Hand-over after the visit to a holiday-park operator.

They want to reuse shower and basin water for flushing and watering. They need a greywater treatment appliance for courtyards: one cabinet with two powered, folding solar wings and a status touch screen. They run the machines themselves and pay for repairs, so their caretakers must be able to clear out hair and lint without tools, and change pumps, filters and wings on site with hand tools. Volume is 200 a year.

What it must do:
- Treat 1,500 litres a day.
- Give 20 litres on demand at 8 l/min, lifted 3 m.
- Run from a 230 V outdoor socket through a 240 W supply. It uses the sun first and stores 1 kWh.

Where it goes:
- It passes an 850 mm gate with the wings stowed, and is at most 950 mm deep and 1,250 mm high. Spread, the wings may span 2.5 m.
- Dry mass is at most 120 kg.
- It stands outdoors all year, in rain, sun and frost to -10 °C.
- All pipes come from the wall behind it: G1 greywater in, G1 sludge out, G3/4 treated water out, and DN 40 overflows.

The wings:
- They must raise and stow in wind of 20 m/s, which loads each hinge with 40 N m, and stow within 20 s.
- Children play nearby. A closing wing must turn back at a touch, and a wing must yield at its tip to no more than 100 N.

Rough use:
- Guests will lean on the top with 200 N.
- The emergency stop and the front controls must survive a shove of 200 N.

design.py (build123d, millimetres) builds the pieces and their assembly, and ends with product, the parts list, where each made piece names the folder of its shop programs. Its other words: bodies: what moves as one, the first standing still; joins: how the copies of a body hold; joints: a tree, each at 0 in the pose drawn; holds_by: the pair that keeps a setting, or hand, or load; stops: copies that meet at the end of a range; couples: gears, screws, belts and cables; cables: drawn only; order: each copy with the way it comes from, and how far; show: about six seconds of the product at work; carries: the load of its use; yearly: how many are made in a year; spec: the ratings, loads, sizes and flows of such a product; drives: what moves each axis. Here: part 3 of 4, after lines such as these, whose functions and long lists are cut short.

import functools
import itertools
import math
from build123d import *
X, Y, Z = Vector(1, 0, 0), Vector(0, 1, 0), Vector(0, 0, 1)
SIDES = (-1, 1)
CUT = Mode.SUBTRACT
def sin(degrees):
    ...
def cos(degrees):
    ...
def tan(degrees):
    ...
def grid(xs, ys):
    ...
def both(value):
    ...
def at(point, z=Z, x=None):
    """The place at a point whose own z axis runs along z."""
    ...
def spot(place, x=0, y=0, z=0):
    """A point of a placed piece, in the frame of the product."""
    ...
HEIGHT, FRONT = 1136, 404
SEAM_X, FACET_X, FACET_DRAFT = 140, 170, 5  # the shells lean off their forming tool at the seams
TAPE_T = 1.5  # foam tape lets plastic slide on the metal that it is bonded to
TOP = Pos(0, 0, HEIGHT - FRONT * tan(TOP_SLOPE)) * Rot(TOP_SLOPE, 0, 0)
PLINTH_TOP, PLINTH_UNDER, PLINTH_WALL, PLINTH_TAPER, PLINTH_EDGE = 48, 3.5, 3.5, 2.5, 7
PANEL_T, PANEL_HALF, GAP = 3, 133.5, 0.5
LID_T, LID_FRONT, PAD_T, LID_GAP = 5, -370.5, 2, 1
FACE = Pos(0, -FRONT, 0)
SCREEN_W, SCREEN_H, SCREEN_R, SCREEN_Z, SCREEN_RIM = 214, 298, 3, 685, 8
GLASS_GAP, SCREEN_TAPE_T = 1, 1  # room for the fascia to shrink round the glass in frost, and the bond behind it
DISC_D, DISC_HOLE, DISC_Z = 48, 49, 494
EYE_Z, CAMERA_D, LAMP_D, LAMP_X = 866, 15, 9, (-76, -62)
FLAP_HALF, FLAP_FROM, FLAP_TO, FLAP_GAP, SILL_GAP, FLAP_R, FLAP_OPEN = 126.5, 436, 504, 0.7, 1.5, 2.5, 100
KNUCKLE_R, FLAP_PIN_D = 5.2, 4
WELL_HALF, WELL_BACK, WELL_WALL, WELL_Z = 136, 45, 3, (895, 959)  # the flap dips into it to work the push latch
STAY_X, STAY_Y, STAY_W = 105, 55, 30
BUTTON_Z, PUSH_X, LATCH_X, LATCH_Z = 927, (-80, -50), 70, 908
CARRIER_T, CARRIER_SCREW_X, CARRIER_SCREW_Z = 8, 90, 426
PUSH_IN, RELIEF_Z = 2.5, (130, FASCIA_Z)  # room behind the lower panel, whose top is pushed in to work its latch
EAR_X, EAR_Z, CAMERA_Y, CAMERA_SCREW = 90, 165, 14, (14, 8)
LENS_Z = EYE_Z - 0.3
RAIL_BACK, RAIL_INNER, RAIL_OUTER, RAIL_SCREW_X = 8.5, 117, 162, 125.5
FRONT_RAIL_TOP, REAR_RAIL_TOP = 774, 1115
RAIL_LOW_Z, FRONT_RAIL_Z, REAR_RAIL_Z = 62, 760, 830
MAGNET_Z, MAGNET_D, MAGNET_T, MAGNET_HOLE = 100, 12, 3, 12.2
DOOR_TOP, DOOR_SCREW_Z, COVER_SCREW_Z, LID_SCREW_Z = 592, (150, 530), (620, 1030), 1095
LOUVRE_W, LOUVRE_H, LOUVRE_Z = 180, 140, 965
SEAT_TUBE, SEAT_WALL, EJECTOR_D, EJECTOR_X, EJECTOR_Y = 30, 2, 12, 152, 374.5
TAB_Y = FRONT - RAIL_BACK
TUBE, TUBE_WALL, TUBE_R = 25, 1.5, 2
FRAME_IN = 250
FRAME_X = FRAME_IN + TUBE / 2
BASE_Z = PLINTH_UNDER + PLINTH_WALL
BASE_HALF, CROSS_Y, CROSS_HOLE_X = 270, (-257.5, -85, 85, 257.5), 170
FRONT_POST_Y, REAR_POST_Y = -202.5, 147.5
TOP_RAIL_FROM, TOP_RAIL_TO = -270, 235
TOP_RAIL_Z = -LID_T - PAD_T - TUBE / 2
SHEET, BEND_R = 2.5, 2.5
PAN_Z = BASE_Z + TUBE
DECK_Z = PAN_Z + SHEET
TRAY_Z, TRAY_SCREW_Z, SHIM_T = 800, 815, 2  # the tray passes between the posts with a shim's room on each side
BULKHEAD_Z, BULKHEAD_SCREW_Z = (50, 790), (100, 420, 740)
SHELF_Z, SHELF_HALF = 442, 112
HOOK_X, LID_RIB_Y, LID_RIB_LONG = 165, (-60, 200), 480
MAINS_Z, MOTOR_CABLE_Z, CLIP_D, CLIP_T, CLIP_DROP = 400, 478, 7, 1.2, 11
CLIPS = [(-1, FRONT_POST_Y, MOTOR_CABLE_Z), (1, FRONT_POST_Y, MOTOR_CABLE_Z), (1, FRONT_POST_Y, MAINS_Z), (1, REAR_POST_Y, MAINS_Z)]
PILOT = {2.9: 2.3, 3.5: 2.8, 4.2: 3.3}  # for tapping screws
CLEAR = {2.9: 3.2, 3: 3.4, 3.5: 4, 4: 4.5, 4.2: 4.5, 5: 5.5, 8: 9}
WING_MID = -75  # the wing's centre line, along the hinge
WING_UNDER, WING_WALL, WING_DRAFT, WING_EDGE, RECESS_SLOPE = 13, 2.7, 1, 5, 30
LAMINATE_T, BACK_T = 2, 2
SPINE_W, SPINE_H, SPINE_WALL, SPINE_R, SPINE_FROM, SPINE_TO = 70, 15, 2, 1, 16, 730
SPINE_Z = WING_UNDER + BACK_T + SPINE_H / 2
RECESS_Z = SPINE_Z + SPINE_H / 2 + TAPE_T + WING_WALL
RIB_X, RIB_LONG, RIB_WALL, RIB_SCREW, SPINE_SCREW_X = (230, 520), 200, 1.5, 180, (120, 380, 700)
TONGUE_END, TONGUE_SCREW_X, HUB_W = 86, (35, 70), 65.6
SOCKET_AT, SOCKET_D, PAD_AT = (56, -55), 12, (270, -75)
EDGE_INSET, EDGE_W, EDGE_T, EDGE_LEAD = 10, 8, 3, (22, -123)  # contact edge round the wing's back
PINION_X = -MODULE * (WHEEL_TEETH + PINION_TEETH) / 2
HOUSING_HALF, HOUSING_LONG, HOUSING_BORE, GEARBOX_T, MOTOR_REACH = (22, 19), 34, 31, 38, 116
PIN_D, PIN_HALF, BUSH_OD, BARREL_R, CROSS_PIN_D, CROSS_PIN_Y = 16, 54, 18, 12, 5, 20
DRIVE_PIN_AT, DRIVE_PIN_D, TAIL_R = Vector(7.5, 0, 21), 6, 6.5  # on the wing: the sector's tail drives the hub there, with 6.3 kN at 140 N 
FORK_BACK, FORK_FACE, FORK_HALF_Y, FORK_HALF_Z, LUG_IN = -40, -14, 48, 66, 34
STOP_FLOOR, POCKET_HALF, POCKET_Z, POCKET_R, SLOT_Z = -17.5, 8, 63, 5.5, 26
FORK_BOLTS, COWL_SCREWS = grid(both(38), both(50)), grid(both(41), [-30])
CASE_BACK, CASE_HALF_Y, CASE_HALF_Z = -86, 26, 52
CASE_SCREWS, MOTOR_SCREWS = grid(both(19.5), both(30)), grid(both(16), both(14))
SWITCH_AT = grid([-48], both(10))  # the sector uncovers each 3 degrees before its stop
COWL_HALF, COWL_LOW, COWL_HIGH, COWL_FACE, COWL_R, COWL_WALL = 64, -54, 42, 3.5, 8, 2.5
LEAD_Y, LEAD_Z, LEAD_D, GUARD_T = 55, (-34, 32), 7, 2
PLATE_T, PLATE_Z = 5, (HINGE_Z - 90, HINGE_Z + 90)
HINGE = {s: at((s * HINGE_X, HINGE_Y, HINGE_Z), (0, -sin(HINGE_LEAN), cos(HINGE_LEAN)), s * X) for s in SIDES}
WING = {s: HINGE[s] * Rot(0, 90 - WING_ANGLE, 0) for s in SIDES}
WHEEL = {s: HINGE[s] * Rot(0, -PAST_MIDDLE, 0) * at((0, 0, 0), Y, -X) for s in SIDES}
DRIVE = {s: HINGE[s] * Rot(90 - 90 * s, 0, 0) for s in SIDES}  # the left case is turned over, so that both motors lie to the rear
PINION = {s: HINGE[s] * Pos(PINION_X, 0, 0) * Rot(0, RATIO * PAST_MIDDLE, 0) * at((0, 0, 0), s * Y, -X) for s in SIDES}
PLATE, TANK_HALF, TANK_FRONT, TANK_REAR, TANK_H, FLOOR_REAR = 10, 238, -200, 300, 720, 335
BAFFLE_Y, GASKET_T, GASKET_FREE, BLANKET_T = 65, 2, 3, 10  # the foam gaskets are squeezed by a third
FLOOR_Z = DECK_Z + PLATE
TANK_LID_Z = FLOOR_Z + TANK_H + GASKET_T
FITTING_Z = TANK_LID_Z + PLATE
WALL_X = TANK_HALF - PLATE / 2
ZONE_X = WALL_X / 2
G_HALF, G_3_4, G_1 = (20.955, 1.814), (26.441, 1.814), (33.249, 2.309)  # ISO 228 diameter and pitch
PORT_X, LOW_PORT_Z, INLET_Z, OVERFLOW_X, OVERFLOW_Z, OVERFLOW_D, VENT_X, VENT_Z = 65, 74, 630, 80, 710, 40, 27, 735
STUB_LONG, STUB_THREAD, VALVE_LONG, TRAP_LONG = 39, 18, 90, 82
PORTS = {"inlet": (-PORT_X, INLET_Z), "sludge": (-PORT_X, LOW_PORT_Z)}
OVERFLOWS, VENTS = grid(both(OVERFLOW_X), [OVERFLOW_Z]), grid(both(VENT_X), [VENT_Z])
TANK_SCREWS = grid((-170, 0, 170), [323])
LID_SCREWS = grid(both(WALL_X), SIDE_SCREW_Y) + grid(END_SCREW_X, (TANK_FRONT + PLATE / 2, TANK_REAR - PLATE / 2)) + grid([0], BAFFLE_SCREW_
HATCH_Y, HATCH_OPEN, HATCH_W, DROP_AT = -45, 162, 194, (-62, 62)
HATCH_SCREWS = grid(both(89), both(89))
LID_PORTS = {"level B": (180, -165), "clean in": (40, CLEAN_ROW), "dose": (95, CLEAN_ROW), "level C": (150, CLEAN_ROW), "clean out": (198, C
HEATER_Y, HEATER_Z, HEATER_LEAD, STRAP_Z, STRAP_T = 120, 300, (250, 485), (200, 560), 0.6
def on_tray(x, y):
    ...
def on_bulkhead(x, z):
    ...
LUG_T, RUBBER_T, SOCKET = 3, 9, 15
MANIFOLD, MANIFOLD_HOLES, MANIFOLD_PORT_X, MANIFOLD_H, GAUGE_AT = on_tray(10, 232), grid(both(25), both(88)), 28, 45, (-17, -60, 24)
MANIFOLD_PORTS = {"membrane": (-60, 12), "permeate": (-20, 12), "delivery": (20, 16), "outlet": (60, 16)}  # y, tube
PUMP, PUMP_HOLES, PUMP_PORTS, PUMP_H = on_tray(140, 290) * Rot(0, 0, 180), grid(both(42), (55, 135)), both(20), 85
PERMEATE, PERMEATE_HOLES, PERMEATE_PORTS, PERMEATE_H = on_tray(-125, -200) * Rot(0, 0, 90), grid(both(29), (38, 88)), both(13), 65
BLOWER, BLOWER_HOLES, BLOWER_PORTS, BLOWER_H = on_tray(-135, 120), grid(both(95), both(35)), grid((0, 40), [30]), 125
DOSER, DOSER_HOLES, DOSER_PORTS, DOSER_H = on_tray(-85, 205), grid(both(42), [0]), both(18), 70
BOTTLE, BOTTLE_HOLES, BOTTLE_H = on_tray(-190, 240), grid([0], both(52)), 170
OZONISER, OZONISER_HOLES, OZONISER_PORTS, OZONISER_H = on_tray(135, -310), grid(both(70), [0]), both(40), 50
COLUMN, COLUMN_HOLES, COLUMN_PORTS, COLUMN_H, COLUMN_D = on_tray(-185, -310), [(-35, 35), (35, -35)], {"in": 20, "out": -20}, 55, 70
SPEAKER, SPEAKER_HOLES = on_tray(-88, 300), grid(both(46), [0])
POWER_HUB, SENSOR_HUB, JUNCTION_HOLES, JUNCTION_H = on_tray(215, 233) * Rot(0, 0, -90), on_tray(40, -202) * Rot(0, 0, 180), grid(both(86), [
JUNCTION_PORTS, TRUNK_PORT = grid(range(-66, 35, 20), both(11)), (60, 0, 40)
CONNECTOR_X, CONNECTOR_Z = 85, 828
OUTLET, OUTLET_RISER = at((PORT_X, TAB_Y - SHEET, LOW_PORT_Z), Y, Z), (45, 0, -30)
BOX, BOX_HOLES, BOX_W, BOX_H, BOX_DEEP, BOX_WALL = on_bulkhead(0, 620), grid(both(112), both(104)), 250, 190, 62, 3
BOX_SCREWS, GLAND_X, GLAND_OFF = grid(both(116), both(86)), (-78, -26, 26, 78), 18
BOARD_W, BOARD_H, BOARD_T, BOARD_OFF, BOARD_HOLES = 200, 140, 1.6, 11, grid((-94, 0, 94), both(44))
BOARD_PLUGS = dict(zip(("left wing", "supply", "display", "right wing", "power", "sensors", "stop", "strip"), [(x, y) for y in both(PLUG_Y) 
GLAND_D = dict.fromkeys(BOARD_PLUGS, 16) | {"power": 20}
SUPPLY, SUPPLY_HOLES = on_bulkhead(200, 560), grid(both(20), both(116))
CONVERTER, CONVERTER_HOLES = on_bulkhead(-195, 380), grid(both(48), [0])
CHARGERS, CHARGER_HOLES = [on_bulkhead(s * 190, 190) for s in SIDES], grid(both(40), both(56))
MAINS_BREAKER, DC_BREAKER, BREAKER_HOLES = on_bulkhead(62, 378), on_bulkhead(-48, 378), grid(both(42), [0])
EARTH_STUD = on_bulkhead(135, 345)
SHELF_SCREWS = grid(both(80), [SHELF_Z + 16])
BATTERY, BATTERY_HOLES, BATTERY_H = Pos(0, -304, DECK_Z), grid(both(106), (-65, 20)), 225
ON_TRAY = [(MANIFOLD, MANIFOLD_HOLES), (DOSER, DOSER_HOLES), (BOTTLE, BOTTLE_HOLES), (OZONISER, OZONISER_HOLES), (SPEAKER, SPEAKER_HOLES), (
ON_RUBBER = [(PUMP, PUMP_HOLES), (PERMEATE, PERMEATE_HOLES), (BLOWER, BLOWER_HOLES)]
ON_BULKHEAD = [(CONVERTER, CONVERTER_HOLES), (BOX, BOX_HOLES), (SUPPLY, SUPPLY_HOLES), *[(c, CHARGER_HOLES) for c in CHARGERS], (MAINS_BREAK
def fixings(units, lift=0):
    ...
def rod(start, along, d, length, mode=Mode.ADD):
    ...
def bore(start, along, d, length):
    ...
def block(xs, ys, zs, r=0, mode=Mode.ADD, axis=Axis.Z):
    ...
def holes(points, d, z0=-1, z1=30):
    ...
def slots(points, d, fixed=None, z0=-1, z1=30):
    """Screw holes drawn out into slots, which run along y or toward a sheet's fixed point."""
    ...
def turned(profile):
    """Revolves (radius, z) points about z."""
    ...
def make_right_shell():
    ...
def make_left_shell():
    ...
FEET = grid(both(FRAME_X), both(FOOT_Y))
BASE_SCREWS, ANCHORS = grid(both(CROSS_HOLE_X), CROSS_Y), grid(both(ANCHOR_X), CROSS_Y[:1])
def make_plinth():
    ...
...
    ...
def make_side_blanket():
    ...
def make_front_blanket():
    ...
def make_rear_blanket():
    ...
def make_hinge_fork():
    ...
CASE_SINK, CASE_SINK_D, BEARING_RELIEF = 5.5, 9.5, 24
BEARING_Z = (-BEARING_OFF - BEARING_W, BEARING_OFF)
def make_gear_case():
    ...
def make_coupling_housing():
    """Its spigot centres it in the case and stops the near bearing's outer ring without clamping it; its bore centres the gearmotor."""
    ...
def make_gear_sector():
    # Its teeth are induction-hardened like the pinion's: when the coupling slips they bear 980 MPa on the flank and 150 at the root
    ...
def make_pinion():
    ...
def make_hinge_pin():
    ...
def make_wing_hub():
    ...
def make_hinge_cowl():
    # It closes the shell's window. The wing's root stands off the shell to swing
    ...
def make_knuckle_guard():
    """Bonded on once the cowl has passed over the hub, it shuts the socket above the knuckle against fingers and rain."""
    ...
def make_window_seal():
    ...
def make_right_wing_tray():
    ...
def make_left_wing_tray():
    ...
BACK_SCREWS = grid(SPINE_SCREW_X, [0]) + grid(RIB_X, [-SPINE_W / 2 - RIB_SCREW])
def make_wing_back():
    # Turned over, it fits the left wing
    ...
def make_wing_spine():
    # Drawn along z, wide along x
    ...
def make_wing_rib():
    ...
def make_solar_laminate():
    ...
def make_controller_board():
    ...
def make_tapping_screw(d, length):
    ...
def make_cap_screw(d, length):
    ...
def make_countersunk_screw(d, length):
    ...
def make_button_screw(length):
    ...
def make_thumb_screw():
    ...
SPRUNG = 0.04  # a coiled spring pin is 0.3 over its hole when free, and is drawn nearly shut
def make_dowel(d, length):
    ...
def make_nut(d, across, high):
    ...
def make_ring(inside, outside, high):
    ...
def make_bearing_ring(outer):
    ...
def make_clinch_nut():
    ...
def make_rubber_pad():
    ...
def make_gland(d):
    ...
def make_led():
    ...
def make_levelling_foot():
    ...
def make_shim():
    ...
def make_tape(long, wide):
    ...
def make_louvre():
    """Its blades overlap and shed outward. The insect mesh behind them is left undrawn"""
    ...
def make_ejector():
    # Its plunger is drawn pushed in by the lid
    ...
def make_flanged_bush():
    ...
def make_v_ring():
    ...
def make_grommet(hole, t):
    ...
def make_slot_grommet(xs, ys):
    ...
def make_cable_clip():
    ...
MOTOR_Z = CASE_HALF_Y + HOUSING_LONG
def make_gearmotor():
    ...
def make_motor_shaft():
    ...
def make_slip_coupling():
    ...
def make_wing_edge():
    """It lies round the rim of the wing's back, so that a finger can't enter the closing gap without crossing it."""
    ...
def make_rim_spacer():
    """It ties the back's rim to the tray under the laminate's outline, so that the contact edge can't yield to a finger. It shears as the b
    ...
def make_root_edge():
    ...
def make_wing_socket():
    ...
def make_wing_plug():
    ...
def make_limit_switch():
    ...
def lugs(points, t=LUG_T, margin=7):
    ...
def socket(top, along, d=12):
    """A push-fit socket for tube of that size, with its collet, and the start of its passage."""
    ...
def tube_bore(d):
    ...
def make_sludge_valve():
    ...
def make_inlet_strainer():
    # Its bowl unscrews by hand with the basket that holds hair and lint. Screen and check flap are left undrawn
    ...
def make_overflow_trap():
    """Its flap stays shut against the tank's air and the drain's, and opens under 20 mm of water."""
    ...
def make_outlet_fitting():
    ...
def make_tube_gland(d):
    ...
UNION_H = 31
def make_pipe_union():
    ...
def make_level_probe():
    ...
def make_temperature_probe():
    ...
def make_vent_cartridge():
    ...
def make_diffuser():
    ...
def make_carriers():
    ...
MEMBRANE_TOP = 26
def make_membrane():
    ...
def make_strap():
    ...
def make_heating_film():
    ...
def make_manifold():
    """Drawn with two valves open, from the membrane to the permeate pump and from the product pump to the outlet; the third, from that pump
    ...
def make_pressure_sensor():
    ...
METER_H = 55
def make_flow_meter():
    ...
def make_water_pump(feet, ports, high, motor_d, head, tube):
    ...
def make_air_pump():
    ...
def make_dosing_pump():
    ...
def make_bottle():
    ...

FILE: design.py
def make_ozoniser():
    with BuildPart() as p:
        lugs(OZONISER_HOLES)
        block(both(58), (-12, 40), (0, 32), 6)
        for x in OZONISER_PORTS:
            socket((x, 0, OZONISER_H), Z, 6)
        bore((OZONISER_PORTS[0], 0, 21), X, 4, 2 * OZONISER_PORTS[1])
    return p.part


NEEDLE_H = 45


def make_needle_valve():
    """It meters the air that the injector draws through the ozone generator, 0.7 l/min."""
    with BuildPart() as p:
        rod((0, 0, -SOCKET), Z, 6, SOCKET + 5)
        block(both(7), both(8), (4, 22), 2)
        rod((0, 0, 13), -Y, 10, 26)
        socket((0, 0, NEEDLE_H), Z, 6)
        holes([(0, 0)], 4, -SOCKET, NEEDLE_H)
    return p.part


INJECTOR_H, INJECTOR_SIDE, CHECK_LONG = 58, (35, 0, 30), 40


def make_injector():
    """The permeate pump's 2 bar drive a jet that sucks the ozone in. The nozzle of 1.4 is left undrawn"""
    with BuildPart() as p:
        rod((0, 0, -SOCKET), Z, 12, SOCKET + 6)
        rod((0, 0, 5), Z, 18, 30)
        socket((0, 0, INJECTOR_H), Z)
        rod((0, 0, INJECTOR_SIDE[2]), X, 10, 12)
        socket(INJECTOR_SIDE, X, 6)
        holes([(0, 0)], 9, -SOCKET, INJECTOR_H)
        bore(INJECTOR_SIDE, -X, 4, INJECTOR_SIDE[0])
    return p.part


def make_check_valve():
    with BuildPart() as p:
        turned([(0, -SOCKET), (3, -SOCKET), (3, 3), (7.5, 6), (7.5, CHECK_LONG - SOCKET - 5), (0, CHECK_LONG - SOCKET - 5)])
        socket((0, 0, CHECK_LONG), Z, 6)
        holes([(0, 0)], 4, -SOCKET, 8)  # its poppet is drawn shut
    return p.part


def make_column():
    # It hangs in the tray by its flange, and lifts out at the top
    with BuildPart() as p:
        lugs(COLUMN_HOLES)
        turned([(0, -500), (COLUMN_D / 2 - 3, -500), (COLUMN_D / 2, -497), (COLUMN_D / 2, 32), (0, 32)])
        for x in COLUMN_PORTS.values():
            socket((x, 0, COLUMN_H), Z)
        holes([(0, 0)], COLUMN_D - 6, -495, 28)
    return p.part


def make_speaker():
    with BuildPart() as p:
        lugs(SPEAKER_HOLES)
        block(both(36), both(15), (0, 150), 5)
        bore((0, 15, 112), -Y, 60, 3)
    return p.part


def make_junction_box():
    with BuildPart() as p:
        lugs(JUNCTION_HOLES)
        block(both(78), both(22), (0, 20), 4)
        rod((*TRUNK_PORT[:2], 20), Z, 26, TRUNK_PORT[2] - 20)
        for x, y in JUNCTION_PORTS:
            rod((x, y, 20), Z, 12, JUNCTION_H - 20)
    return p.part


def make_panel_connector():
    with BuildPart() as p:
        turned([(0, -24), (7, -24), (7, -11), (10, -11), (10, 0), (13, 0), (13, 3), (11, 3), (11, 8.5), (8, 8.5), (8, 2), (0, 2)])
    return p.part


def make_control_box():
    with BuildPart() as p:
        lugs(BOX_HOLES)
        block(both(BOX_W / 2), both(BOX_H / 2), (0, BOX_DEEP), 9)
        block(both(BOX_W / 2 - BOX_WALL), both(BOX_H / 2 - BOX_WALL), (BOX_WALL, BOX_DEEP), 6, CUT)
        for points, d, high, pilot in ((BOX_SCREWS, 15, BOX_DEEP, PILOT[4.2]), (BOARD_HOLES, 7, BOARD_OFF, PILOT[2.9])):
            for x, y in points:
                rod((x, y, 0), Z, d, high)
            holes(points, pilot, max(high - 20, 1), high)
        for name, (x, y) in BOARD_PLUGS.items():
            bore((x, y, GLAND_OFF), (0, y, 0), GLAND_D[name], BOX_H)
    return p.part


def make_box_lid():
    with BuildPart() as p:
        block(both(BOX_W / 2), both(BOX_H / 2), (0, 14), 9)
        block(both(BOX_W / 2 - 17), both(BOX_H / 2 - BOX_WALL), (0, 11), 6, CUT)
        holes(BOX_SCREWS, CLEAR[4.2])
        holes(BOX_SCREWS, 10, 4)
    return p.part


def make_mains_supply():
    with BuildPart() as p:
        lugs(SUPPLY_HOLES)
        block(both(34), both(106), (0, 39), 5, axis=Axis.Y)
    return p.part


def make_converter():
    with BuildPart() as p:
        lugs(CONVERTER_HOLES)
        block(both(38), both(50), (0, 40), 5, axis=Axis.Y)
    return p.part


def make_solar_charger():
    with BuildPart() as p:
        lugs(CHARGER_HOLES)
        block(both(50), both(46), (0, 40), 6)
    return p.part


def make_breaker_box():
    with BuildPart() as p:
        lugs(BREAKER_HOLES)
        block(both(31), both(48), (0, 66), 6)
        block(both(19), both(23), (66, 74), 2)
        block(both(8), (2, 9), (74, 82))
    return p.part


def make_battery():
    with BuildPart() as p:
        lugs(BATTERY_HOLES)
        block(both(95), both(78), (0, BATTERY_H), 8)
        for x in both(65):
            rod((x, -45, BATTERY_H), Z, 18, 10)
    return p.part


def make_display():
    """Its glass lies flush in the fascia. x to the right, y up, z out of the glass."""
    ear = -PANEL_T - CARRIER_T
    with BuildPart() as p:
        block(both(SCREEN_W / 2 - GLASS_GAP), both(SCREEN_H / 2 - GLASS_GAP), (-PANEL_T - SCREEN_TAPE_T, 0), 3)
        block(both(SCREEN_W / 2 + SCREEN_RIM), both(SCREEN_H / 2 + SCREEN_RIM), (-28, -PANEL_T - SCREEN_TAPE_T), 4)
        block(both(85), (-90, 80), (-50, -28), 6)
        for x, y in grid(both(EAR_X), both(EAR_Z)):
            block((x - 8, x + 8), sorted((math.copysign(150, y), math.copysign(EAR_Z + 5, y))), (ear - 2, ear))
        slots(grid(both(EAR_X), both(EAR_Z)), CLEAR[2.9], z0=-20, z1=0)
    return p.part


def make_camera():
    with BuildPart() as p:
        block(both(18), (-8, 13), (-2, 0), 2)
        rod((0, 0, 0), Z, 11, 9)
        block(both(7), both(6), (-7, -2))
        holes(grid(both(CAMERA_SCREW[0]), CAMERA_SCREW[1:]), CLEAR[2.9], -3)
    return p.part


def make_piezo_switch():
    with BuildPart() as p:
        turned([(0, -20), (11, -20), (11, 0), (12.5, 0), (12.5, 1.5), (0, 1.5)])
    return p.part


def make_push_button():
    with BuildPart() as p:
        turned([(0, -26), (6.5, -26), (6.5, -14), (8, -14), (8, 0), (9.5, 0), (9, 2), (6, 2), (6, 4), (0, 4.5)])
    return p.part


def make_stop_button():
    with BuildPart() as p:
        turned([(0, -38), (9.5, -38), (9.5, -14), (11, -14), (11, 0), (15, 0), (15, 7), (10, 7), (10, 13), (18, 14), (18, 19), (12, 22), (0, 23)])
    return p.part


def make_push_latch(reach, behind, face):
    collar = reach / 2 - 1
    with BuildPart() as p:
        turned([(0, -behind), (5, -behind), (5, 0), (6.5, 0), (6.5, collar), (3, collar), (3, reach - 1.5), (face / 2, reach - 1.5), (face / 2, reach), (0, reach)])
    return p.part


def bends(points, r):
    """Where each corner of a line of straight runs leaves one run, and where it joins the next, with their directions."""
    runs = [(b - a).normalized() for a, b in zip(points, points[1:])]
    marks = [(points[0], runs[0])]
    for corner, a, b in zip(points[1:], runs, runs[1:]):
        reach = r * tan(a.get_angle(b) / 2)
        marks += [(corner - a * reach, a), (corner + b * reach, b)]
    return [*marks, (points[-1], runs[-1])]


def make_tube(name):
    """Push-fit tube, laid in straight runs and bends."""
    (d, r, *_), points = RUNS[name]
    marks = bends([Vector(p) for p in points], r)
    path = Wire([Edge.make_tangent_arc(a, along, b) if k % 2 else Edge.make_line(a, b) for k, ((a, along), (b, _)) in enumerate(zip(marks, marks[1:]))])
    with BuildPart() as p:
        with BuildSketch(Plane(marks[0][0], z_dir=marks[0][1])):
            Circle(d / 2)
            Circle(tube_bore(d) / 2, mode=CUT)
        sweep(path=path)
    return p.part


def level(point, z):
    return Vector(*tuple(point)[:2], z)


def over(start, z, *rest):
    """Up from a port to a height, across by way of any points in plan, and down to the next point in space."""
    plan = [p for p in rest if len(tuple(p)) == 2]
    return [start, *(level(p, z) for p in (start, *plan, rest[len(plan)])), *rest[len(plan):]]


def seat(place, x=0, y=0, z=0):
    """The floor of an upright socket whose mouth is at that point."""
    return spot(place, x, y, z - SOCKET)


def manifold_port(name):
    return seat(MANIFOLD, MANIFOLD_PORT_X, MANIFOLD_PORTS[name][0], MANIFOLD_H)


def in_tank(port, z):
    return Vector(*LID_PORTS[port], z)


METER = Pos(manifold_port("permeate") + Z * SOCKET) * Rot(0, 0, -90)
NEEDLE = OZONISER * Pos(OZONISER_PORTS[1], 0, OZONISER_H)
INJECTOR = COLUMN * Pos(COLUMN_PORTS["in"], 0, COLUMN_H)
CHECK = INJECTOR * at(INJECTOR_SIDE, X)
UNIONS = {s: HATCHES[s] * Pos(*DROP_AT, PLATE) for s in SIDES}
DRIP_Z, OZONE_END, OUTLET_END = OVERFLOW_Z + 25, seat(OZONISER, OZONISER_PORTS[0], 0, OZONISER_H), spot(OUTLET, *OUTLET_RISER) - Z * SOCKET
# Outside, least radius of bend, name, material
PU_16, PU_12, PE_6, PTFE_6 = (16, 48, "polyether PU", "TPU"), (12, 36, "polyether PU", "TPU"), (6, 25, "PE", "LDPE"), (6, 35, "PTFE", "PTFE")
# The permeate pump draws 1.5 l/min through the membrane, 22 l/m2h, and sends it through injector and column into the clean chamber.
# The product pump draws 9 l/min from there, for the outlet or a backwash. What runs from front to rear passes between the hatches.
RUNS = {
    "Permeate tube": (PU_12, over(seat(HATCHES[1], z=MEMBRANE_TOP), 895, manifold_port("membrane"))),
    "Suction tube": (PU_12, over(seat(METER, z=METER_H), 948, (0, 125), (0, -170), seat(PERMEATE, 0, PERMEATE_PORTS[0], PERMEATE_H))),
    "Column tube": (PU_12, over(seat(PERMEATE, 0, PERMEATE_PORTS[1], PERMEATE_H), 950, seat(INJECTOR, z=INJECTOR_H))),
    "Clean water tube": (PU_12, over(seat(COLUMN, COLUMN_PORTS["out"], 0, COLUMN_H), 925, (0, -160), (0, 55), in_tank("clean in", DRIP_Z))),
    "Supply tube": (PU_16, over(in_tank("clean out", FLOOR_Z + 20), 985, seat(PUMP, 0, PUMP_PORTS[0], PUMP_H))),
    "Delivery tube": (PU_16, over(seat(PUMP, 0, PUMP_PORTS[1], PUMP_H), 935, manifold_port("delivery"))),
    "Outlet tube": (PU_16, over(manifold_port("outlet"), 915, (*TUBE_HOLE_AT, 370), level(OUTLET_END, 200), OUTLET_END)),
    "Biofilm air tube": (PU_12, over(seat(BLOWER, *BLOWER_PORTS[0], BLOWER_H), 975, seat(UNIONS[-1], z=UNION_H))),
    "Scour air tube": (PU_12, over(seat(BLOWER, *BLOWER_PORTS[1], BLOWER_H), 975, seat(UNIONS[1], z=UNION_H))),
    "Ozone tube": (PTFE_6, [OZONE_END, level(OZONE_END, CHECK.position.Z), seat(CHECK, z=CHECK_LONG)]),
    "Bottle tube": (PE_6, over(seat(BOTTLE, z=BOTTLE_H), 998, seat(DOSER, DOSER_PORTS[0], -8, DOSER_H))),
    "Dosing tube": (PE_6, over(seat(DOSER, DOSER_PORTS[1], -8, DOSER_H), 918, in_tank("dose", DRIP_Z))),
}

# ================================================================ Places
ON_FRONT = FACE * at((0, 0, 0), -Y, X)  # x to the right, y up, z out of the front
REAR = Rot(0, 0, 180) * FACE
DISPLAY = ON_FRONT * Pos(0, SCREEN_Z)

PANEL = ON_FRONT * Pos(0, 0, -WELL_BACK)
BEHIND = Rot(0, 180, 0)
STUB = {name: at((x, TANK_REAR - PLATE, z), Y, Z) for name, (x, z) in PORTS.items()}
VALVE = {name: place * Pos(0, 0, FRONT - VALVE_LONG - TANK_REAR + PLATE) for name, place in STUB.items()}
PLUG = {name: Pos(x, y, FITTING_Z) for name, (x, y) in LID_PORTS.items()}
HOUSING = {s: HINGE[s] * at((PINION_X, s * CASE_HALF_Y, 0), s * Y, -Z) for s in SIDES}
MOTOR = {s: HOUSING[s] * Pos(0, 0, HOUSING_LONG) * Rot(180, 0, 0) for s in SIDES}
ON_COWL = {s: HINGE[s] * at((COWL_FACE + GUARD_T / 2, 0, 0), X, Y) for s in SIDES}
STOP, PANEL_LATCH = at((0, TAB_Y, CONNECTOR_Z), Y, X), at((0, SHELF_Y, CARRIER_SCREW_Z), -Y, X)
TRAY_FIXINGS = [at((s * FRAME_IN, y, TRAY_SCREW_Z), s * X, s * Y) for s, y in grid(SIDES, (FRONT_POST_Y, REAR_POST_Y))]
TAPE_W, TAPE_IN, SPINE_TAPE = 18, 5, (130, 720)
CLIP_PLACES = [at((s * (FRAME_IN + TUBE), y, z - CLIP_DROP), s * X, s * Y) for s, y, z in CLIPS]
SWITCHES = [DRIVE[s] * at((x, -POCKET_HALF, z), -Y, Z) for s in SIDES for x, z in SWITCH_AT]
CONNECTORS = [at((s * CONNECTOR_X, TAB_Y, CONNECTOR_Z), Y, X) for s in SIDES]
GLANDS = {name: BOX * at((x, math.copysign(BOX_H / 2, y), GLAND_OFF), (0, y, 0), X) for name, (x, y) in BOARD_PLUGS.items()}
RAIL_FIXINGS = [(s, e, z) for s in SIDES for e, z in ((-1, RAIL_LOW_Z), (-1, FRONT_RAIL_Z), (1, RAIL_LOW_Z), (1, REAR_RAIL_Z))]
MAGNETS = grid(both(RAIL_SCREW_X), [MAGNET_Z])
WING_HALF = {s: WING[s] * Pos(0, 0, SPINE_Z) * Rot(90 - 90 * s, 0, 0) for s in SIDES}  # the left spine and back are turned over


def upright(x, y, normal):
    return at((x, y, FLOOR_Z), normal, Z.cross(normal))


def on_wing(s, x, y, z):
    return WING[s] * Pos(x, s * y, z)


def on_rail(side):
    """Where the tape starts on a rail's leg."""
    x, y = on_leg((SEAM_X + RAIL_OUTER) / 2)
    return at((side * x, y, PLINTH_TOP + TAPE_IN), (side * sin(FACET_DRAFT), -cos(FACET_DRAFT), 0), Z)


if __name__ == "__main__":
    short_screw, long_screw, lid_screw = (make_tapping_screw(4.2, length) for length in (9.5, 16, 25))
    sheet_screw, small_screw = make_tapping_screw(3.5, 13), make_tapping_screw(2.9, 9.5)
    clinch, rail_screw, hinge_screw = make_clinch_nut(), make_countersunk_screw(4, 12), make_cap_screw(8, 16)
    base_rail, cross_rail, top_rail = make_base_rail(), make_cross_rail(), make_top_rail()
    tank_side, side_blanket, light_pipe, magnet = make_tank_side(), make_side_blanket(), make_light_pipe(), make_ring(0, 8, 2)

    def copies(piece, places):
        return [place * piece for place in places]

    assembly = Compound(children=[
        Location() * make_plinth(),  # Plinth-1
        *copies(base_rail, [at((s * FRAME_X, BASE_HALF, BASE_Z + TUBE / 2), -Y, X) for s in SIDES]),  # Base rail
        *copies(cross_rail, [at((-FRAME_IN, y, BASE_Z + TUBE / 2), X, Y) for y in CROSS_Y]),  # Cross rail
        TOP * at((-FRAME_IN, TOP_RAIL_FROM + TUBE / 2, TOP_RAIL_Z), X, Z) * make_top_cross_rail(),  # Top cross rail-1
        Pos(-FRAME_X, FRONT_POST_Y, PAN_Z) * make_front_post(-1),  # Left front post-1
        Pos(FRAME_X, FRONT_POST_Y, PAN_Z) * make_front_post(1),  # Right front post-1
        Pos(-FRAME_X, REAR_POST_Y, PAN_Z) * make_rear_post(-1),  # Left rear post-1
        Pos(FRAME_X, REAR_POST_Y, PAN_Z) * make_rear_post(1),  # Right rear post-1
        *copies(top_rail, [TOP * at((s * FRAME_X, TOP_RAIL_FROM, TOP_RAIL_Z), Y, X) for s in SIDES]),  # Top rail
        *copies(make_foot_bush(), [Pos(x, y, BASE_Z) for x, y in FEET]),  # Foot bush
        Location() * make_left_hinge_plate(),  # Left hinge plate-1
        Location() * make_right_hinge_plate(),  # Right hinge plate-1
        *copies(make_levelling_foot(), [Pos(x, y, 0) for x, y in FEET]),  # Levelling foot
        *copies(make_cable_clip(), CLIP_PLACES),  # Cable clip
        *copies(short_screw, [place * Pos(0, 0, CLIP_T) for place in CLIP_PLACES]),  # Clip screw
        *copies(sheet_screw, [at((x, y, PLINTH_UNDER), -Z) for x, y in BASE_SCREWS]),  # Plinth screw
        Pos(0, 0, PAN_Z) * make_floor_pan(),  # Floor pan-1
        *copies(sheet_screw, [Pos(x, y, DECK_Z) for x, y in BASE_SCREWS]),  # Pan screw
        *copies(clinch, [at((s * RAIL_SCREW_X, e * (TAB_Y - SHEET), z), -e * Y) for s, e, z in RAIL_FIXINGS]),  # Rail nut
        *copies(rail_screw, [at((s * RAIL_SCREW_X, e * (FRONT - PANEL_T), z), e * Y) for s, e, z in RAIL_FIXINGS]),  # Rail screw
        Pos(0, 0, DECK_Z) * make_tank_floor(),  # Tank floor-1
        *copies(tank_side, [upright(s * WALL_X, 0, X) for s in SIDES]),  # Tank side
        *copies(make_tank_front(), [upright(0, TANK_FRONT + PLATE / 2, -s * Y) for s in SIDES]),  # Tank front
        upright(0, TANK_REAR - PLATE / 2, -Y) * make_tank_rear(),  # Tank rear-1
        upright(0, 0, X) * make_long_baffle(),  # Long baffle-1
        upright(0, BAFFLE_Y, -Y) * make_cross_baffle(),  # Cross baffle-1
        upright(0, BAFFLE_Y, Y) * make_screen_wall(),  # Screen wall-1
        *copies(make_port_stub(G_1), STUB.values()),  # Port stub
        *copies(make_overflow_pipe(), [at((x, TANK_REAR - PLATE, z), Y) for x, z in OVERFLOWS]),  # Overflow pipe
        *copies(make_overflow_trap(), [at((x, FRONT - TRAP_LONG, z), Y) for x, z in OVERFLOWS]),  # Overflow trap
        VALVE["inlet"] * make_inlet_strainer(),  # Inlet strainer-1
        VALVE["sludge"] * make_sludge_valve(),  # Sludge valve-1
        OUTLET * make_outlet_fitting(),  # Outlet fitting-1
        OUTLET * Pos(0, 0, SHEET) * make_nut(G_1[0], 41, 6),  # Outlet nut-1
        *copies(make_diffuser(), [h * Pos(0, 0, DIFFUSER_Z) for h in HATCHES.values()]),  # Diffuser
        *copies(make_drop_pipe(), [h * Pos(*DROP_AT, DROP_FROM) for h in HATCHES.values()]),  # Drop pipe
        *copies(make_pipe_union(), UNIONS.values()),  # Pipe union
        Pos(-ZONE_X, HATCH_Y, FLOOR_Z) * make_carriers(),  # Biofilm carriers-1
        *copies(make_heating_film(), [at((s * TANK_HALF, HEATER_Y, HEATER_Z), s * X, Y) for s in SIDES]),  # Heating film
        *copies(side_blanket, [upright(s * (TANK_HALF + BLANKET_T / 2), 0, X) for s in SIDES]),  # Side insulation
        *copies(make_front_blanket(), [upright(0, TANK_FRONT - BLANKET_T / 2, -s * Y) for s in SIDES]),  # Front insulation
        upright(0, TANK_REAR + BLANKET_T / 2, -Y) * make_rear_blanket(),  # Rear insulation-1
        *copies(make_strap(), [Pos(0, 0, z) for z in STRAP_Z]),  # Strap
        Pos(0, 0, TANK_LID_Z - GASKET_T) * make_tank_gasket(),  # Tank gasket-1
        Pos(0, 0, TANK_LID_Z) * make_tank_lid(),  # Tank lid-1
        *copies(lid_screw, [Pos(x, y, FITTING_Z) for x, y in LID_SCREWS]),  # Tank lid screw
        *copies(make_hatch_gasket(), [h * Pos(0, 0, -GASKET_T) for h in HATCHES.values()]),  # Hatch gasket
        *copies(make_hatch(), HATCHES.values()),  # Hatch
        HATCHES[1] * make_membrane(),  # Membrane module-1
        *copies(make_ring(4.3, 12, 1.5), fixings([(h, HATCH_SCREWS) for h in HATCHES.values()], PLATE)),  # Sealing washer
        *copies(lid_screw, fixings([(h, HATCH_SCREWS) for h in HATCHES.values()], PLATE + 1.5)),  # Hatch screw
        PLUG["clean in"] * make_tube_gland(12),  # Tube gland-1
        PLUG["clean out"] * make_tube_gland(16),  # Supply gland-1
        PLUG["dose"] * make_tube_gland(6),  # Dosing gland-1
        *copies(make_level_probe(), [PLUG["level B"], PLUG["level C"]]),  # Level probe
        HATCHES[-1] * Pos(0, 0, PLATE) * make_temperature_probe(),  # Temperature probe-1
        *copies(make_vent_cartridge(), [at((x, TANK_REAR, z), Y) for x, z in VENTS]),  # Vent cartridge
        *copies(long_screw, [Pos(x, y, FLOOR_Z) for x, y in TANK_SCREWS]),  # Tank screw
        Pos(0, 0, TRAY_Z) * make_pump_tray(),  # Pump tray-1
        *copies(make_shim(), [place * Pos(0, 0, -SHIM_T) for place in TRAY_FIXINGS]),  # Tray shim
        *copies(make_tapping_screw(4.2, 13), [place * Pos(0, 0, TUBE_WALL) for place in TRAY_FIXINGS]),  # Tray screw
        on_tray(sum(CABLE_SLOT[0]) / 2, sum(CABLE_SLOT[1]) / 2) * make_slot_grommet(*CABLE_SLOT),  # Front slot grommet-1
        *copies(make_slot_grommet(*REAR_SLOTS[0]), [on_tray(sum(xs) / 2, sum(ys) / 2) for xs, ys in REAR_SLOTS]),  # Rear slot grommet
        on_tray(*TUBE_HOLE_AT) * Pos(0, 0, -SHEET) * make_grommet(TUBE_HOLE, SHEET),  # Tube grommet-1
        MANIFOLD * make_manifold(),  # Valve manifold-1
        MANIFOLD * Pos(GAUGE_AT) * make_pressure_sensor(),  # Pressure sensor-1
        METER * make_flow_meter(),  # Flow meter-1
        PUMP * make_water_pump(PUMP_HOLES, PUMP_PORTS, PUMP_H, 63, 36, 16),  # Product pump-1
        PERMEATE * make_water_pump(PERMEATE_HOLES, PERMEATE_PORTS, PERMEATE_H, 42, 25, 12),  # Permeate pump-1
        BLOWER * make_air_pump(),  # Air pump-1
        DOSER * make_dosing_pump(),  # Dosing pump-1
        BOTTLE * make_bottle(),  # Disinfectant bottle-1
        OZONISER * make_ozoniser(),  # Ozone generator-1
        NEEDLE * make_needle_valve(),  # Needle valve-1
        SPEAKER * make_speaker(),  # Speaker-1
        *copies(make_junction_box(), [POWER_HUB, SENSOR_HUB]),  # Junction box
        *copies(short_screw, fixings(ON_TRAY, LUG_T)),  # Tray unit screw
        *copies(long_screw, fixings(ON_RUBBER, RUBBER_T)),  # Pump screw
        CONNECTORS[0] * make_panel_connector(),  # Feed pump socket-1
        CONNECTORS[1] * make_panel_connector(),  # Mains inlet-1
        *copies(make_nut(20, 24, 5), [c * Pos(0, 0, -SHEET - 5) for c in CONNECTORS]),  # Connector nut
        STOP * make_stop_button(),  # Stop button-1
        STOP * Pos(0, 0, -SHEET - 4) * make_nut(22, 25, 4),  # Stop nut-1
        on_bulkhead(0, 0) * make_bulkhead(),  # Bulkhead-1
        *copies(short_screw, [on_bulkhead(x, z) for x, z in grid(both(FRAME_X), BULKHEAD_SCREW_Z)]),  # Bulkhead screw
        EARTH_STUD * Pos(0, 0, -SHEET) * make_ring(0, 5, 16),  # Earth stud-1
        EARTH_STUD * make_ring(5.3, 10, 0.6),  # Earth washer-1
        EARTH_STUD * Pos(0, 0, 0.6) * make_nut(5, 8, 4.7),  # Earth nut-1
        COLUMN * make_column(),  # Catalyst column-1
        *copies(short_screw, fixings([(COLUMN, COLUMN_HOLES)], LUG_T)),  # Column screw
        INJECTOR * make_injector(),  # Ozone injector-1
        CHECK * make_check_valve(),  # Ozone check valve-1
        BOX * make_control_box(),  # Control box-1
        BOX * Pos(0, 0, BOARD_OFF) * make_controller_board(),  # Controller board-1
        *copies(small_screw, fixings([(BOX, BOARD_HOLES)], BOARD_OFF + BOARD_T)),  # Board screw
        *copies(make_gland(16), [place for name, place in GLANDS.items() if GLAND_D[name] == 16]),  # Cable gland
        GLANDS["power"] * make_gland(GLAND_D["power"]),  # Trunk gland-1
        BOX * Pos(0, 0, BOX_DEEP) * make_box_lid(),  # Control box lid-1
        *copies(long_screw, fixings([(BOX, BOX_SCREWS)], BOX_DEEP + 4)),  # Box lid screw
        SUPPLY * make_mains_supply(),  # Mains supply-1
        CONVERTER * make_converter(),  # Converter-1
        *copies(make_solar_charger(), CHARGERS),  # Solar charger
        MAINS_BREAKER * make_breaker_box(),  # Mains breaker-1
        DC_BREAKER * make_breaker_box(),  # Battery breaker-1
        *copies(short_screw, fixings(ON_BULKHEAD, LUG_T)),  # Bulkhead unit screw
        Pos(0, 0, SHELF_Z) * make_shelf(),  # Shelf-1
        *copies(short_screw, [on_bulkhead(x, z) * Pos(0, 0, SHEET) for x, z in SHELF_SCREWS]),  # Shelf screw
        *copies(clinch, [at((x, SHELF_Y + SHEET, CARRIER_SCREW_Z), Y) for x in both(CARRIER_SCREW_X)]),  # Shelf nut
        PANEL_LATCH * make_push_latch(CARRIER_T - MAGNET_T, 30, MAGNET_D),  # Panel latch-1
        BATTERY * make_battery(),  # Battery-1
        *copies(short_screw, fixings([(BATTERY, BATTERY_HOLES)], LUG_T)),  # Battery screw
        Location() * make_tube("Permeate tube"),  # Permeate tube-1
        Location() * make_tube("Suction tube"),  # Suction tube-1
        Location() * make_tube("Column tube"),  # Column tube-1
        Location() * make_tube("Clean water tube"),  # Clean water tube-1
        Location() * make_tube("Supply tube"),  # Supply tube-1
        Location() * make_tube("Delivery tube"),  # Delivery tube-1
        Location() * make_tube("Outlet tube"),  # Outlet tube-1
        Location() * make_tube("Biofilm air tube"),  # Biofilm air tube-1
        Location() * make_tube("Scour air tube"),  # Scour air tube-1
        Location() * make_tube("Ozone tube"),  # Ozone tube-1
        Location() * make_tube("Bottle tube"),  # Bottle tube-1
        Location() * make_tube("Dosing tube"),  # Dosing tube-1
        Location() * make_left_shell(),  # Left shell-1
        Location() * make_right_shell(),  # Right shell-1
        FACE * make_front_rail(-1),  # Left front rail-1
        FACE * make_front_rail(1),  # Right front rail-1
        REAR * make_rear_rail(1),  # Left rear rail-1
        REAR * make_rear_rail(-1),  # Right rear rail-1
        *copies(make_tape(FRONT_RAIL_TOP - PLINTH_TOP - 2 * TAPE_IN, TAPE_W), [FACE * on_rail(s) for s in SIDES]),  # Front rail tape
        *copies(make_tape(REAR_RAIL_TOP - PLINTH_TOP - 2 * TAPE_IN, TAPE_W), [REAR * on_rail(-s) for s in SIDES]),  # Rear rail tape
        *copies(make_ring(0, MAGNET_D, MAGNET_T), [ON_FRONT * Pos(x, z, -PANEL_T - 5) for x, z in MAGNETS]),  # Rail magnet
        *copies(make_lid_seat(), [at((s * RAIL_INNER, SEAT_Y + SEAT_TUBE / 2, LID_SCREW_Z), s * X, -s * Z) for s in SIDES]),  # Lid seat
        *copies(make_ejector(), [Pos(x, EJECTOR_Y, LID_SCREW_Z + SEAT_TUBE / 2) for x in both(EJECTOR_X)]),  # Lid ejector
        Location() * make_gutter(),  # Gutter-1
        FACE * make_fascia(),  # Fascia-1
        FACE * make_flap(),  # Flap-1
        *copies(make_dowel(FLAP_PIN_D, 16), [FACE * at(PIVOT + X * s * (FLAP_HALF - 10), s * X) for s in SIDES]),  # Flap pin
        ON_FRONT * Pos(LATCH_X, LATCH_Z, -LATCH_PAD - 2) * magnet,  # Flap magnet-1
        FACE * make_button_well(),  # Button well-1
        PANEL * Pos(LATCH_X, LATCH_Z) * make_push_latch(WELL_BACK - LATCH_PAD - 2, 14, 9),  # Push latch-1
        *copies(make_nut(10, 13, 3), [PANEL * Pos(LATCH_X, LATCH_Z, -WELL_WALL - 3), PANEL_LATCH * Pos(0, 0, -SHEET - 3)]),  # Latch nut
        *copies(make_push_button(), [PANEL * Pos(x, BUTTON_Z) for x in PUSH_X]),  # Wing button
        *copies(make_nut(16, 19, 4), [PANEL * Pos(x, BUTTON_Z, -WELL_WALL - 4) for x in PUSH_X]),  # Button nut
        FACE * EYE * Pos(LAMP_X[0], 0) * light_pipe,  # Green light pipe-1
        FACE * EYE * Pos(LAMP_X[1], 0) * light_pipe,  # White light pipe-1
        *copies(make_led(), [ON_FRONT * Pos(x, LENS_Z, -CAMERA_Y - 2) for x in LAMP_X]),  # Indicator lamp
        FACE * EYE * Pos(0, 0, -PANEL_T) * make_ring(0, CAMERA_D, PANEL_T),  # Camera window-1
        ON_FRONT * Pos(0, LENS_Z, -CAMERA_Y) * make_camera(),  # Camera-1
        *copies(small_screw, [ON_FRONT * Pos(x, LENS_Z + CAMERA_SCREW[1], -CAMERA_Y - 2) * BEHIND for x in both(CAMERA_SCREW[0])]),  # Camera screw
        ON_FRONT * Pos(0, 0, -PANEL_T) * make_disc_carrier(),  # Disc carrier-1
        ON_FRONT * Pos(0, DISC_Z, -PANEL_T) * make_touch_disc(),  # Touch disc-1
        ON_FRONT * Pos(0, DISC_Z, -PANEL_T) * make_piezo_switch(),  # Piezo switch-1
        ON_FRONT * Pos(0, DISC_Z, -PANEL_T - CARRIER_T - 4) * make_nut(22, 25, 4),  # Switch nut-1
        DISPLAY * Pos(0, 0, -PANEL_T) * make_display_gasket(),  # Display gasket-1
        DISPLAY * make_display(),  # Display-1
        *copies(small_screw, [DISPLAY * Pos(x, y, -PANEL_T - CARRIER_T - 2) * BEHIND for x, y in grid(both(EAR_X), both(EAR_Z))]),  # Display screw
        *copies(rail_screw, [ON_FRONT * Pos(x, CARRIER_SCREW_Z, -PANEL_T - PUSH_IN) for x in both(CARRIER_SCREW_X)]),  # Carrier screw
        *copies(make_well_stay(), [Pos(x, 0, 0) for x in both(STAY_X)]),  # Well stay
        *copies(short_screw, [STAY_HEAD * Pos(x, 0, SHEET) for x in both(STAY_X)]),  # Stay screw
        *copies(small_screw, [FACE * at((x, STAY_Y + SHEET, BUTTON_Z), Y) for x in both(STAY_X)]),  # Well screw
        ON_FRONT * Pos(0, 0, -PANEL_T) * make_lower_panel(),  # Lower panel-1
        *copies(magnet, [ON_FRONT * Pos(x, z, -PANEL_T - 2) for x, z in MAGNETS]),  # Panel magnet
        ON_FRONT * Pos(0, CARRIER_SCREW_Z, -PANEL_T - MAGNET_T) * make_ring(0, MAGNET_D, MAGNET_T),  # Latch magnet-1
        TOP * make_top_lid(),  # Top lid-1
        *copies(make_lid_pad(), [TOP * Pos(x, y, -LID_T - PAD_T) * Rot(0, 0, turn) for x, y, turn in ((-FRAME_X, 0, 0), (FRAME_X, 0, 0), (0, TOP_RAIL_FROM + TUBE / 2, 90))]),  # Lid pad
        *copies(make_tape(LID_RIB_LONG - 2 * TAPE_IN, 12), [TOP * Pos(TAPE_IN - LID_RIB_LONG / 2, y, -LID_T - TAPE_T) for y in LID_RIB_Y]),  # Lid rib tape
        *copies(make_lid_rib(), [TOP * at((-LID_RIB_LONG / 2, y, -LID_T - TAPE_T - SPINE_H / 2), X, Y) for y in LID_RIB_Y]),  # Lid rib
        TOP * Pos(0, LID_FRONT) * make_lid_seal(),  # Lid seal-1
        *copies(make_lid_hook(), [TOP * Pos(x, LID_FRONT, -LID_T) for x in both(HOOK_X)]),  # Lid hook
        *copies(make_lid_bracket(), [Pos(x, SEAT_Y, under_lid(SEAT_Y)) for x, _ in TOP_SCREWS]),  # Lid bracket
        *copies(clinch, [at((x, SEAT_Y - SHEET, z), -Y) for x, z in TOP_SCREWS]),  # Bracket nut
        at((0, FRONT, 0), -Y, X) * make_rear_cover(),  # Rear cover-1
        at((0, FRONT, LOUVRE_Z), Y, -X) * make_louvre(),  # Louvre-1
        at((0, FRONT, 0), -Y, X) * make_service_door(),  # Service door-1
        *copies(make_thumb_screw(), [at((x, FRONT, z), Y) for x, z in DOOR_SCREWS]),  # Door screw
        *copies(make_button_screw(10), [at((x, FRONT, z), Y) for x, z in COVER_SCREWS]),  # Cover screw
        *copies(make_button_screw(45), [at((x, FRONT, z), Y) for x, z in TOP_SCREWS]),  # Lid screw
        Location() * make_light_strip(),  # Light strip-1
        *copies(make_hinge_fork(), HINGE.values()),  # Hinge fork
        *copies(make_flanged_bush(), [h * at((0, e * LUG_IN, 0), e * Y) for h in HINGE.values() for e in SIDES]),  # Hinge bush
        *copies(make_gear_sector(), WHEEL.values()),  # Gear sector
        *copies(make_wing_hub(), WING.values()),  # Wing hub
        *copies(make_hinge_pin(), WHEEL.values()),  # Hinge pin
        *copies(make_dowel(CROSS_PIN_D + SPRUNG, 22), [w * at((0, -11, CROSS_PIN_Y), Y) for w in WHEEL.values()]),  # Cross pin
        *copies(make_dowel(DRIVE_PIN_D + SPRUNG, 50), [w * at(DRIVE_PIN_AT - Y * 25, Y) for w in WING.values()]),  # Drive pin
        *copies(make_v_ring(), [h * at((0, e * FORK_HALF_Y, 0), e * Y) for h in HINGE.values() for e in SIDES]),  # V-ring
        *copies(make_hinge_cowl(), HINGE.values()),  # Hinge cowl
        *copies(make_cap_screw(4, 12), [h * at((FORK_FACE + 4, y, z), X) for h in HINGE.values() for y, z in COWL_SCREWS]),  # Cowl screw
        *copies(make_window_seal(), HINGE.values()),  # Window seal
        *copies(make_knuckle_guard(), [ON_COWL[s] * Rot(0, 90 - 90 * s, 0) for s in SIDES]),  # Knuckle guard
        *copies(make_root_edge(), [place * Pos(0, 0, GUARD_T / 2) for place in ON_COWL.values()]),  # Root contact edge
        *copies(hinge_screw, [h * at((FORK_BACK - PLATE_T, y, z), -X) for h in HINGE.values() for y, z in FORK_BOLTS]),  # Hinge bolt
        *copies(make_gear_case(), DRIVE.values()),  # Gear case
        *copies(make_cap_screw(5, 50), [h * at((CASE_BACK + CASE_SINK, y, z), -X) for h in HINGE.values() for y, z in CASE_SCREWS]),  # Case screw
        *copies(make_pinion(), PINION.values()),  # Pinion
        *copies(make_bearing_ring(False), [w * Pos(0, 0, z) for w in PINION.values() for z in BEARING_Z]),  # Bearing inner ring
        *copies(make_bearing_ring(True), [w * Pos(0, 0, z) for w in PINION.values() for z in BEARING_Z]),  # Bearing outer ring
        *copies(make_slip_coupling(), PINION.values()),  # Slip coupling
        *copies(make_coupling_housing(), HOUSING.values()),  # Coupling housing
        *copies(make_gearmotor(), MOTOR.values()),  # Wing gearmotor
        *copies(make_motor_shaft(), [w * Pos(0, 0, MOTOR_Z) * Rot(180, 0, 0) for w in PINION.values()]),  # Gearmotor shaft
        *copies(make_cap_screw(4, 80), [m * at((x, y, -GEARBOX_T), -Z) for m in MOTOR.values() for x, y in MOTOR_SCREWS]),  # Motor screw
        *copies(make_limit_switch(), SWITCHES),  # Limit switch
        *copies(make_nut(8, 13, 4), [w * Pos(0, 0, CASE_HALF_Y - POCKET_HALF) for w in SWITCHES]),  # Limit switch nut
        WING[-1] * make_left_wing_tray(),  # Left wing tray-1
        WING[1] * make_right_wing_tray(),  # Right wing tray-1
        *copies(make_solar_laminate(), [on_wing(s, 0, WING_MID, RECESS_Z) for s in SIDES]),  # Solar laminate
        *copies(make_wing_spine(), [w * at((SPINE_FROM, 0, 0), X, Y) for w in WING_HALF.values()]),  # Wing spine

        *copies(make_wing_rib(), [w * at((x, -SPINE_W / 2, 0), -Y, X) for w in WING_HALF.values() for x in RIB_X]),  # Wing rib
        *copies(make_tape(SPINE_TAPE[1] - SPINE_TAPE[0], 50), [on_wing(s, SPINE_TAPE[0], 0, SPINE_Z + SPINE_H / 2) for s in SIDES]),  # Spine tape
        *copies(make_tape(RIB_LONG - 2 * TAPE_IN, 12), [on_wing(s, x, -SPINE_W / 2 - TAPE_IN, SPINE_Z + SPINE_H / 2) * Rot(0, 0, -90 * s) for s in SIDES for x in RIB_X]),  # Rib tape
        *copies(make_rim_spacer(), [w * Pos(0, 0, s * TAPE_T / 2) for s, w in WING_HALF.items()]),  # Rim spacer
        *copies(make_wing_back(), [on_wing(s, 0, 0, WING_UNDER + BACK_T / 2) * Rot(90 - 90 * s, 0, 0) for s in SIDES]),  # Wing back
        *copies(make_tapping_screw(3.5, 9.5), [on_wing(s, x, y, WING_UNDER) * BEHIND for s in SIDES for x, y in BACK_SCREWS]),  # Wing back screw
        *copies(make_wing_edge(), [on_wing(s, 0, 0, WING_UNDER - EDGE_T / 2) * Rot(90 - 90 * s, 0, 0) for s in SIDES]),  # Wing contact edge
        *copies(make_wing_socket(), [on_wing(s, *SOCKET_AT, WING_UNDER) for s in SIDES]),  # Wing socket
        *copies(make_nut(SOCKET_D, 14, 3), [on_wing(s, *SOCKET_AT, WING_UNDER + BACK_T) for s in SIDES]),  # Socket nut
        *copies(make_wing_plug(), [on_wing(s, *SOCKET_AT, WING_UNDER) for s in SIDES]),  # Wing plug
        *copies(make_rubber_pad(), [on_wing(s, *PAD_AT, WING_UNDER) for s in SIDES]),  # Wing pad
        *copies(make_cap_screw(5, 12), [w * at((x, SPINE_W / 2, 0), Y) for w in WING_HALF.values() for x in TONGUE_SCREW_X]),  # Tongue screw
    ])


# ================================================================ The product
def c(name, *numbers):
    return [f"{name}-{n}" for n in numbers or [1]]


def every(name, count):
    return c(name, *range(1, count + 1))


def of_side(s, name, each=1):
    """The copies that belong to the left (-1) or the right (1) side."""
    return c(name, *range(1 + each * (s > 0), 1 + each * (1 + (s > 0))))


def made(name, material, finish, folder=None, **more):
    return {name: {"folder": folder or name.lower().replace(" ", "_"), "material": material, "finish": finish, **more}}


def bought(name, what, finish=None, material=None, grams=None, **more):
    return {name: {k: v for k, v in {"bought": what, "finish": finish, "material": material, "grams": grams, **more}.items() if v}}


def standard(what, *names):
    return {name: {"bought": what, "finish": "stainless steel"} for name in names}


def thread(male, size, z0, z1, x=0, y=0):
    return {"male": male, "d": size[0], "pitch": size[1], "from": [x, y, z0], "to": [x, y, z1]}


STEEL, SHEET_ALU, BAR_ALU, PROFILE_ALU = "stainless steel 304", "aluminium 5052-H32", "aluminium 6061-T6", "aluminium 6063-T6"
WHITE, GREY, DARK, BLACK, TANK_GREY = "#fafafa plastic", "#707070 paint", "#3d3d3d plastic", "#1c1c1c plastic", "#c9ccc8 plastic"
WHITE_RUBBER = "#f4f4f4 rubber"
PLUG_THREAD, G_QUARTER = [thread(True, G_HALF, 0, -12)], (13.157, 1.337)
HAND = {-1: "Left", 1: "Right"}
GEARMOTOR = "self-locking DC worm gear motor 24 V 15 W, 800:1, 3.75 rpm, 11 N m, shaft with two flats, Hall encoder, IP65"
ENCLOSURE = "polycarbonate enclosure IP66 250 x 190 x 76"
VALVE_THREADS = [thread(False, G_1, 0, 16), thread(False, G_1, VALVE_LONG, VALVE_LONG - 16)]

PIECES = {}
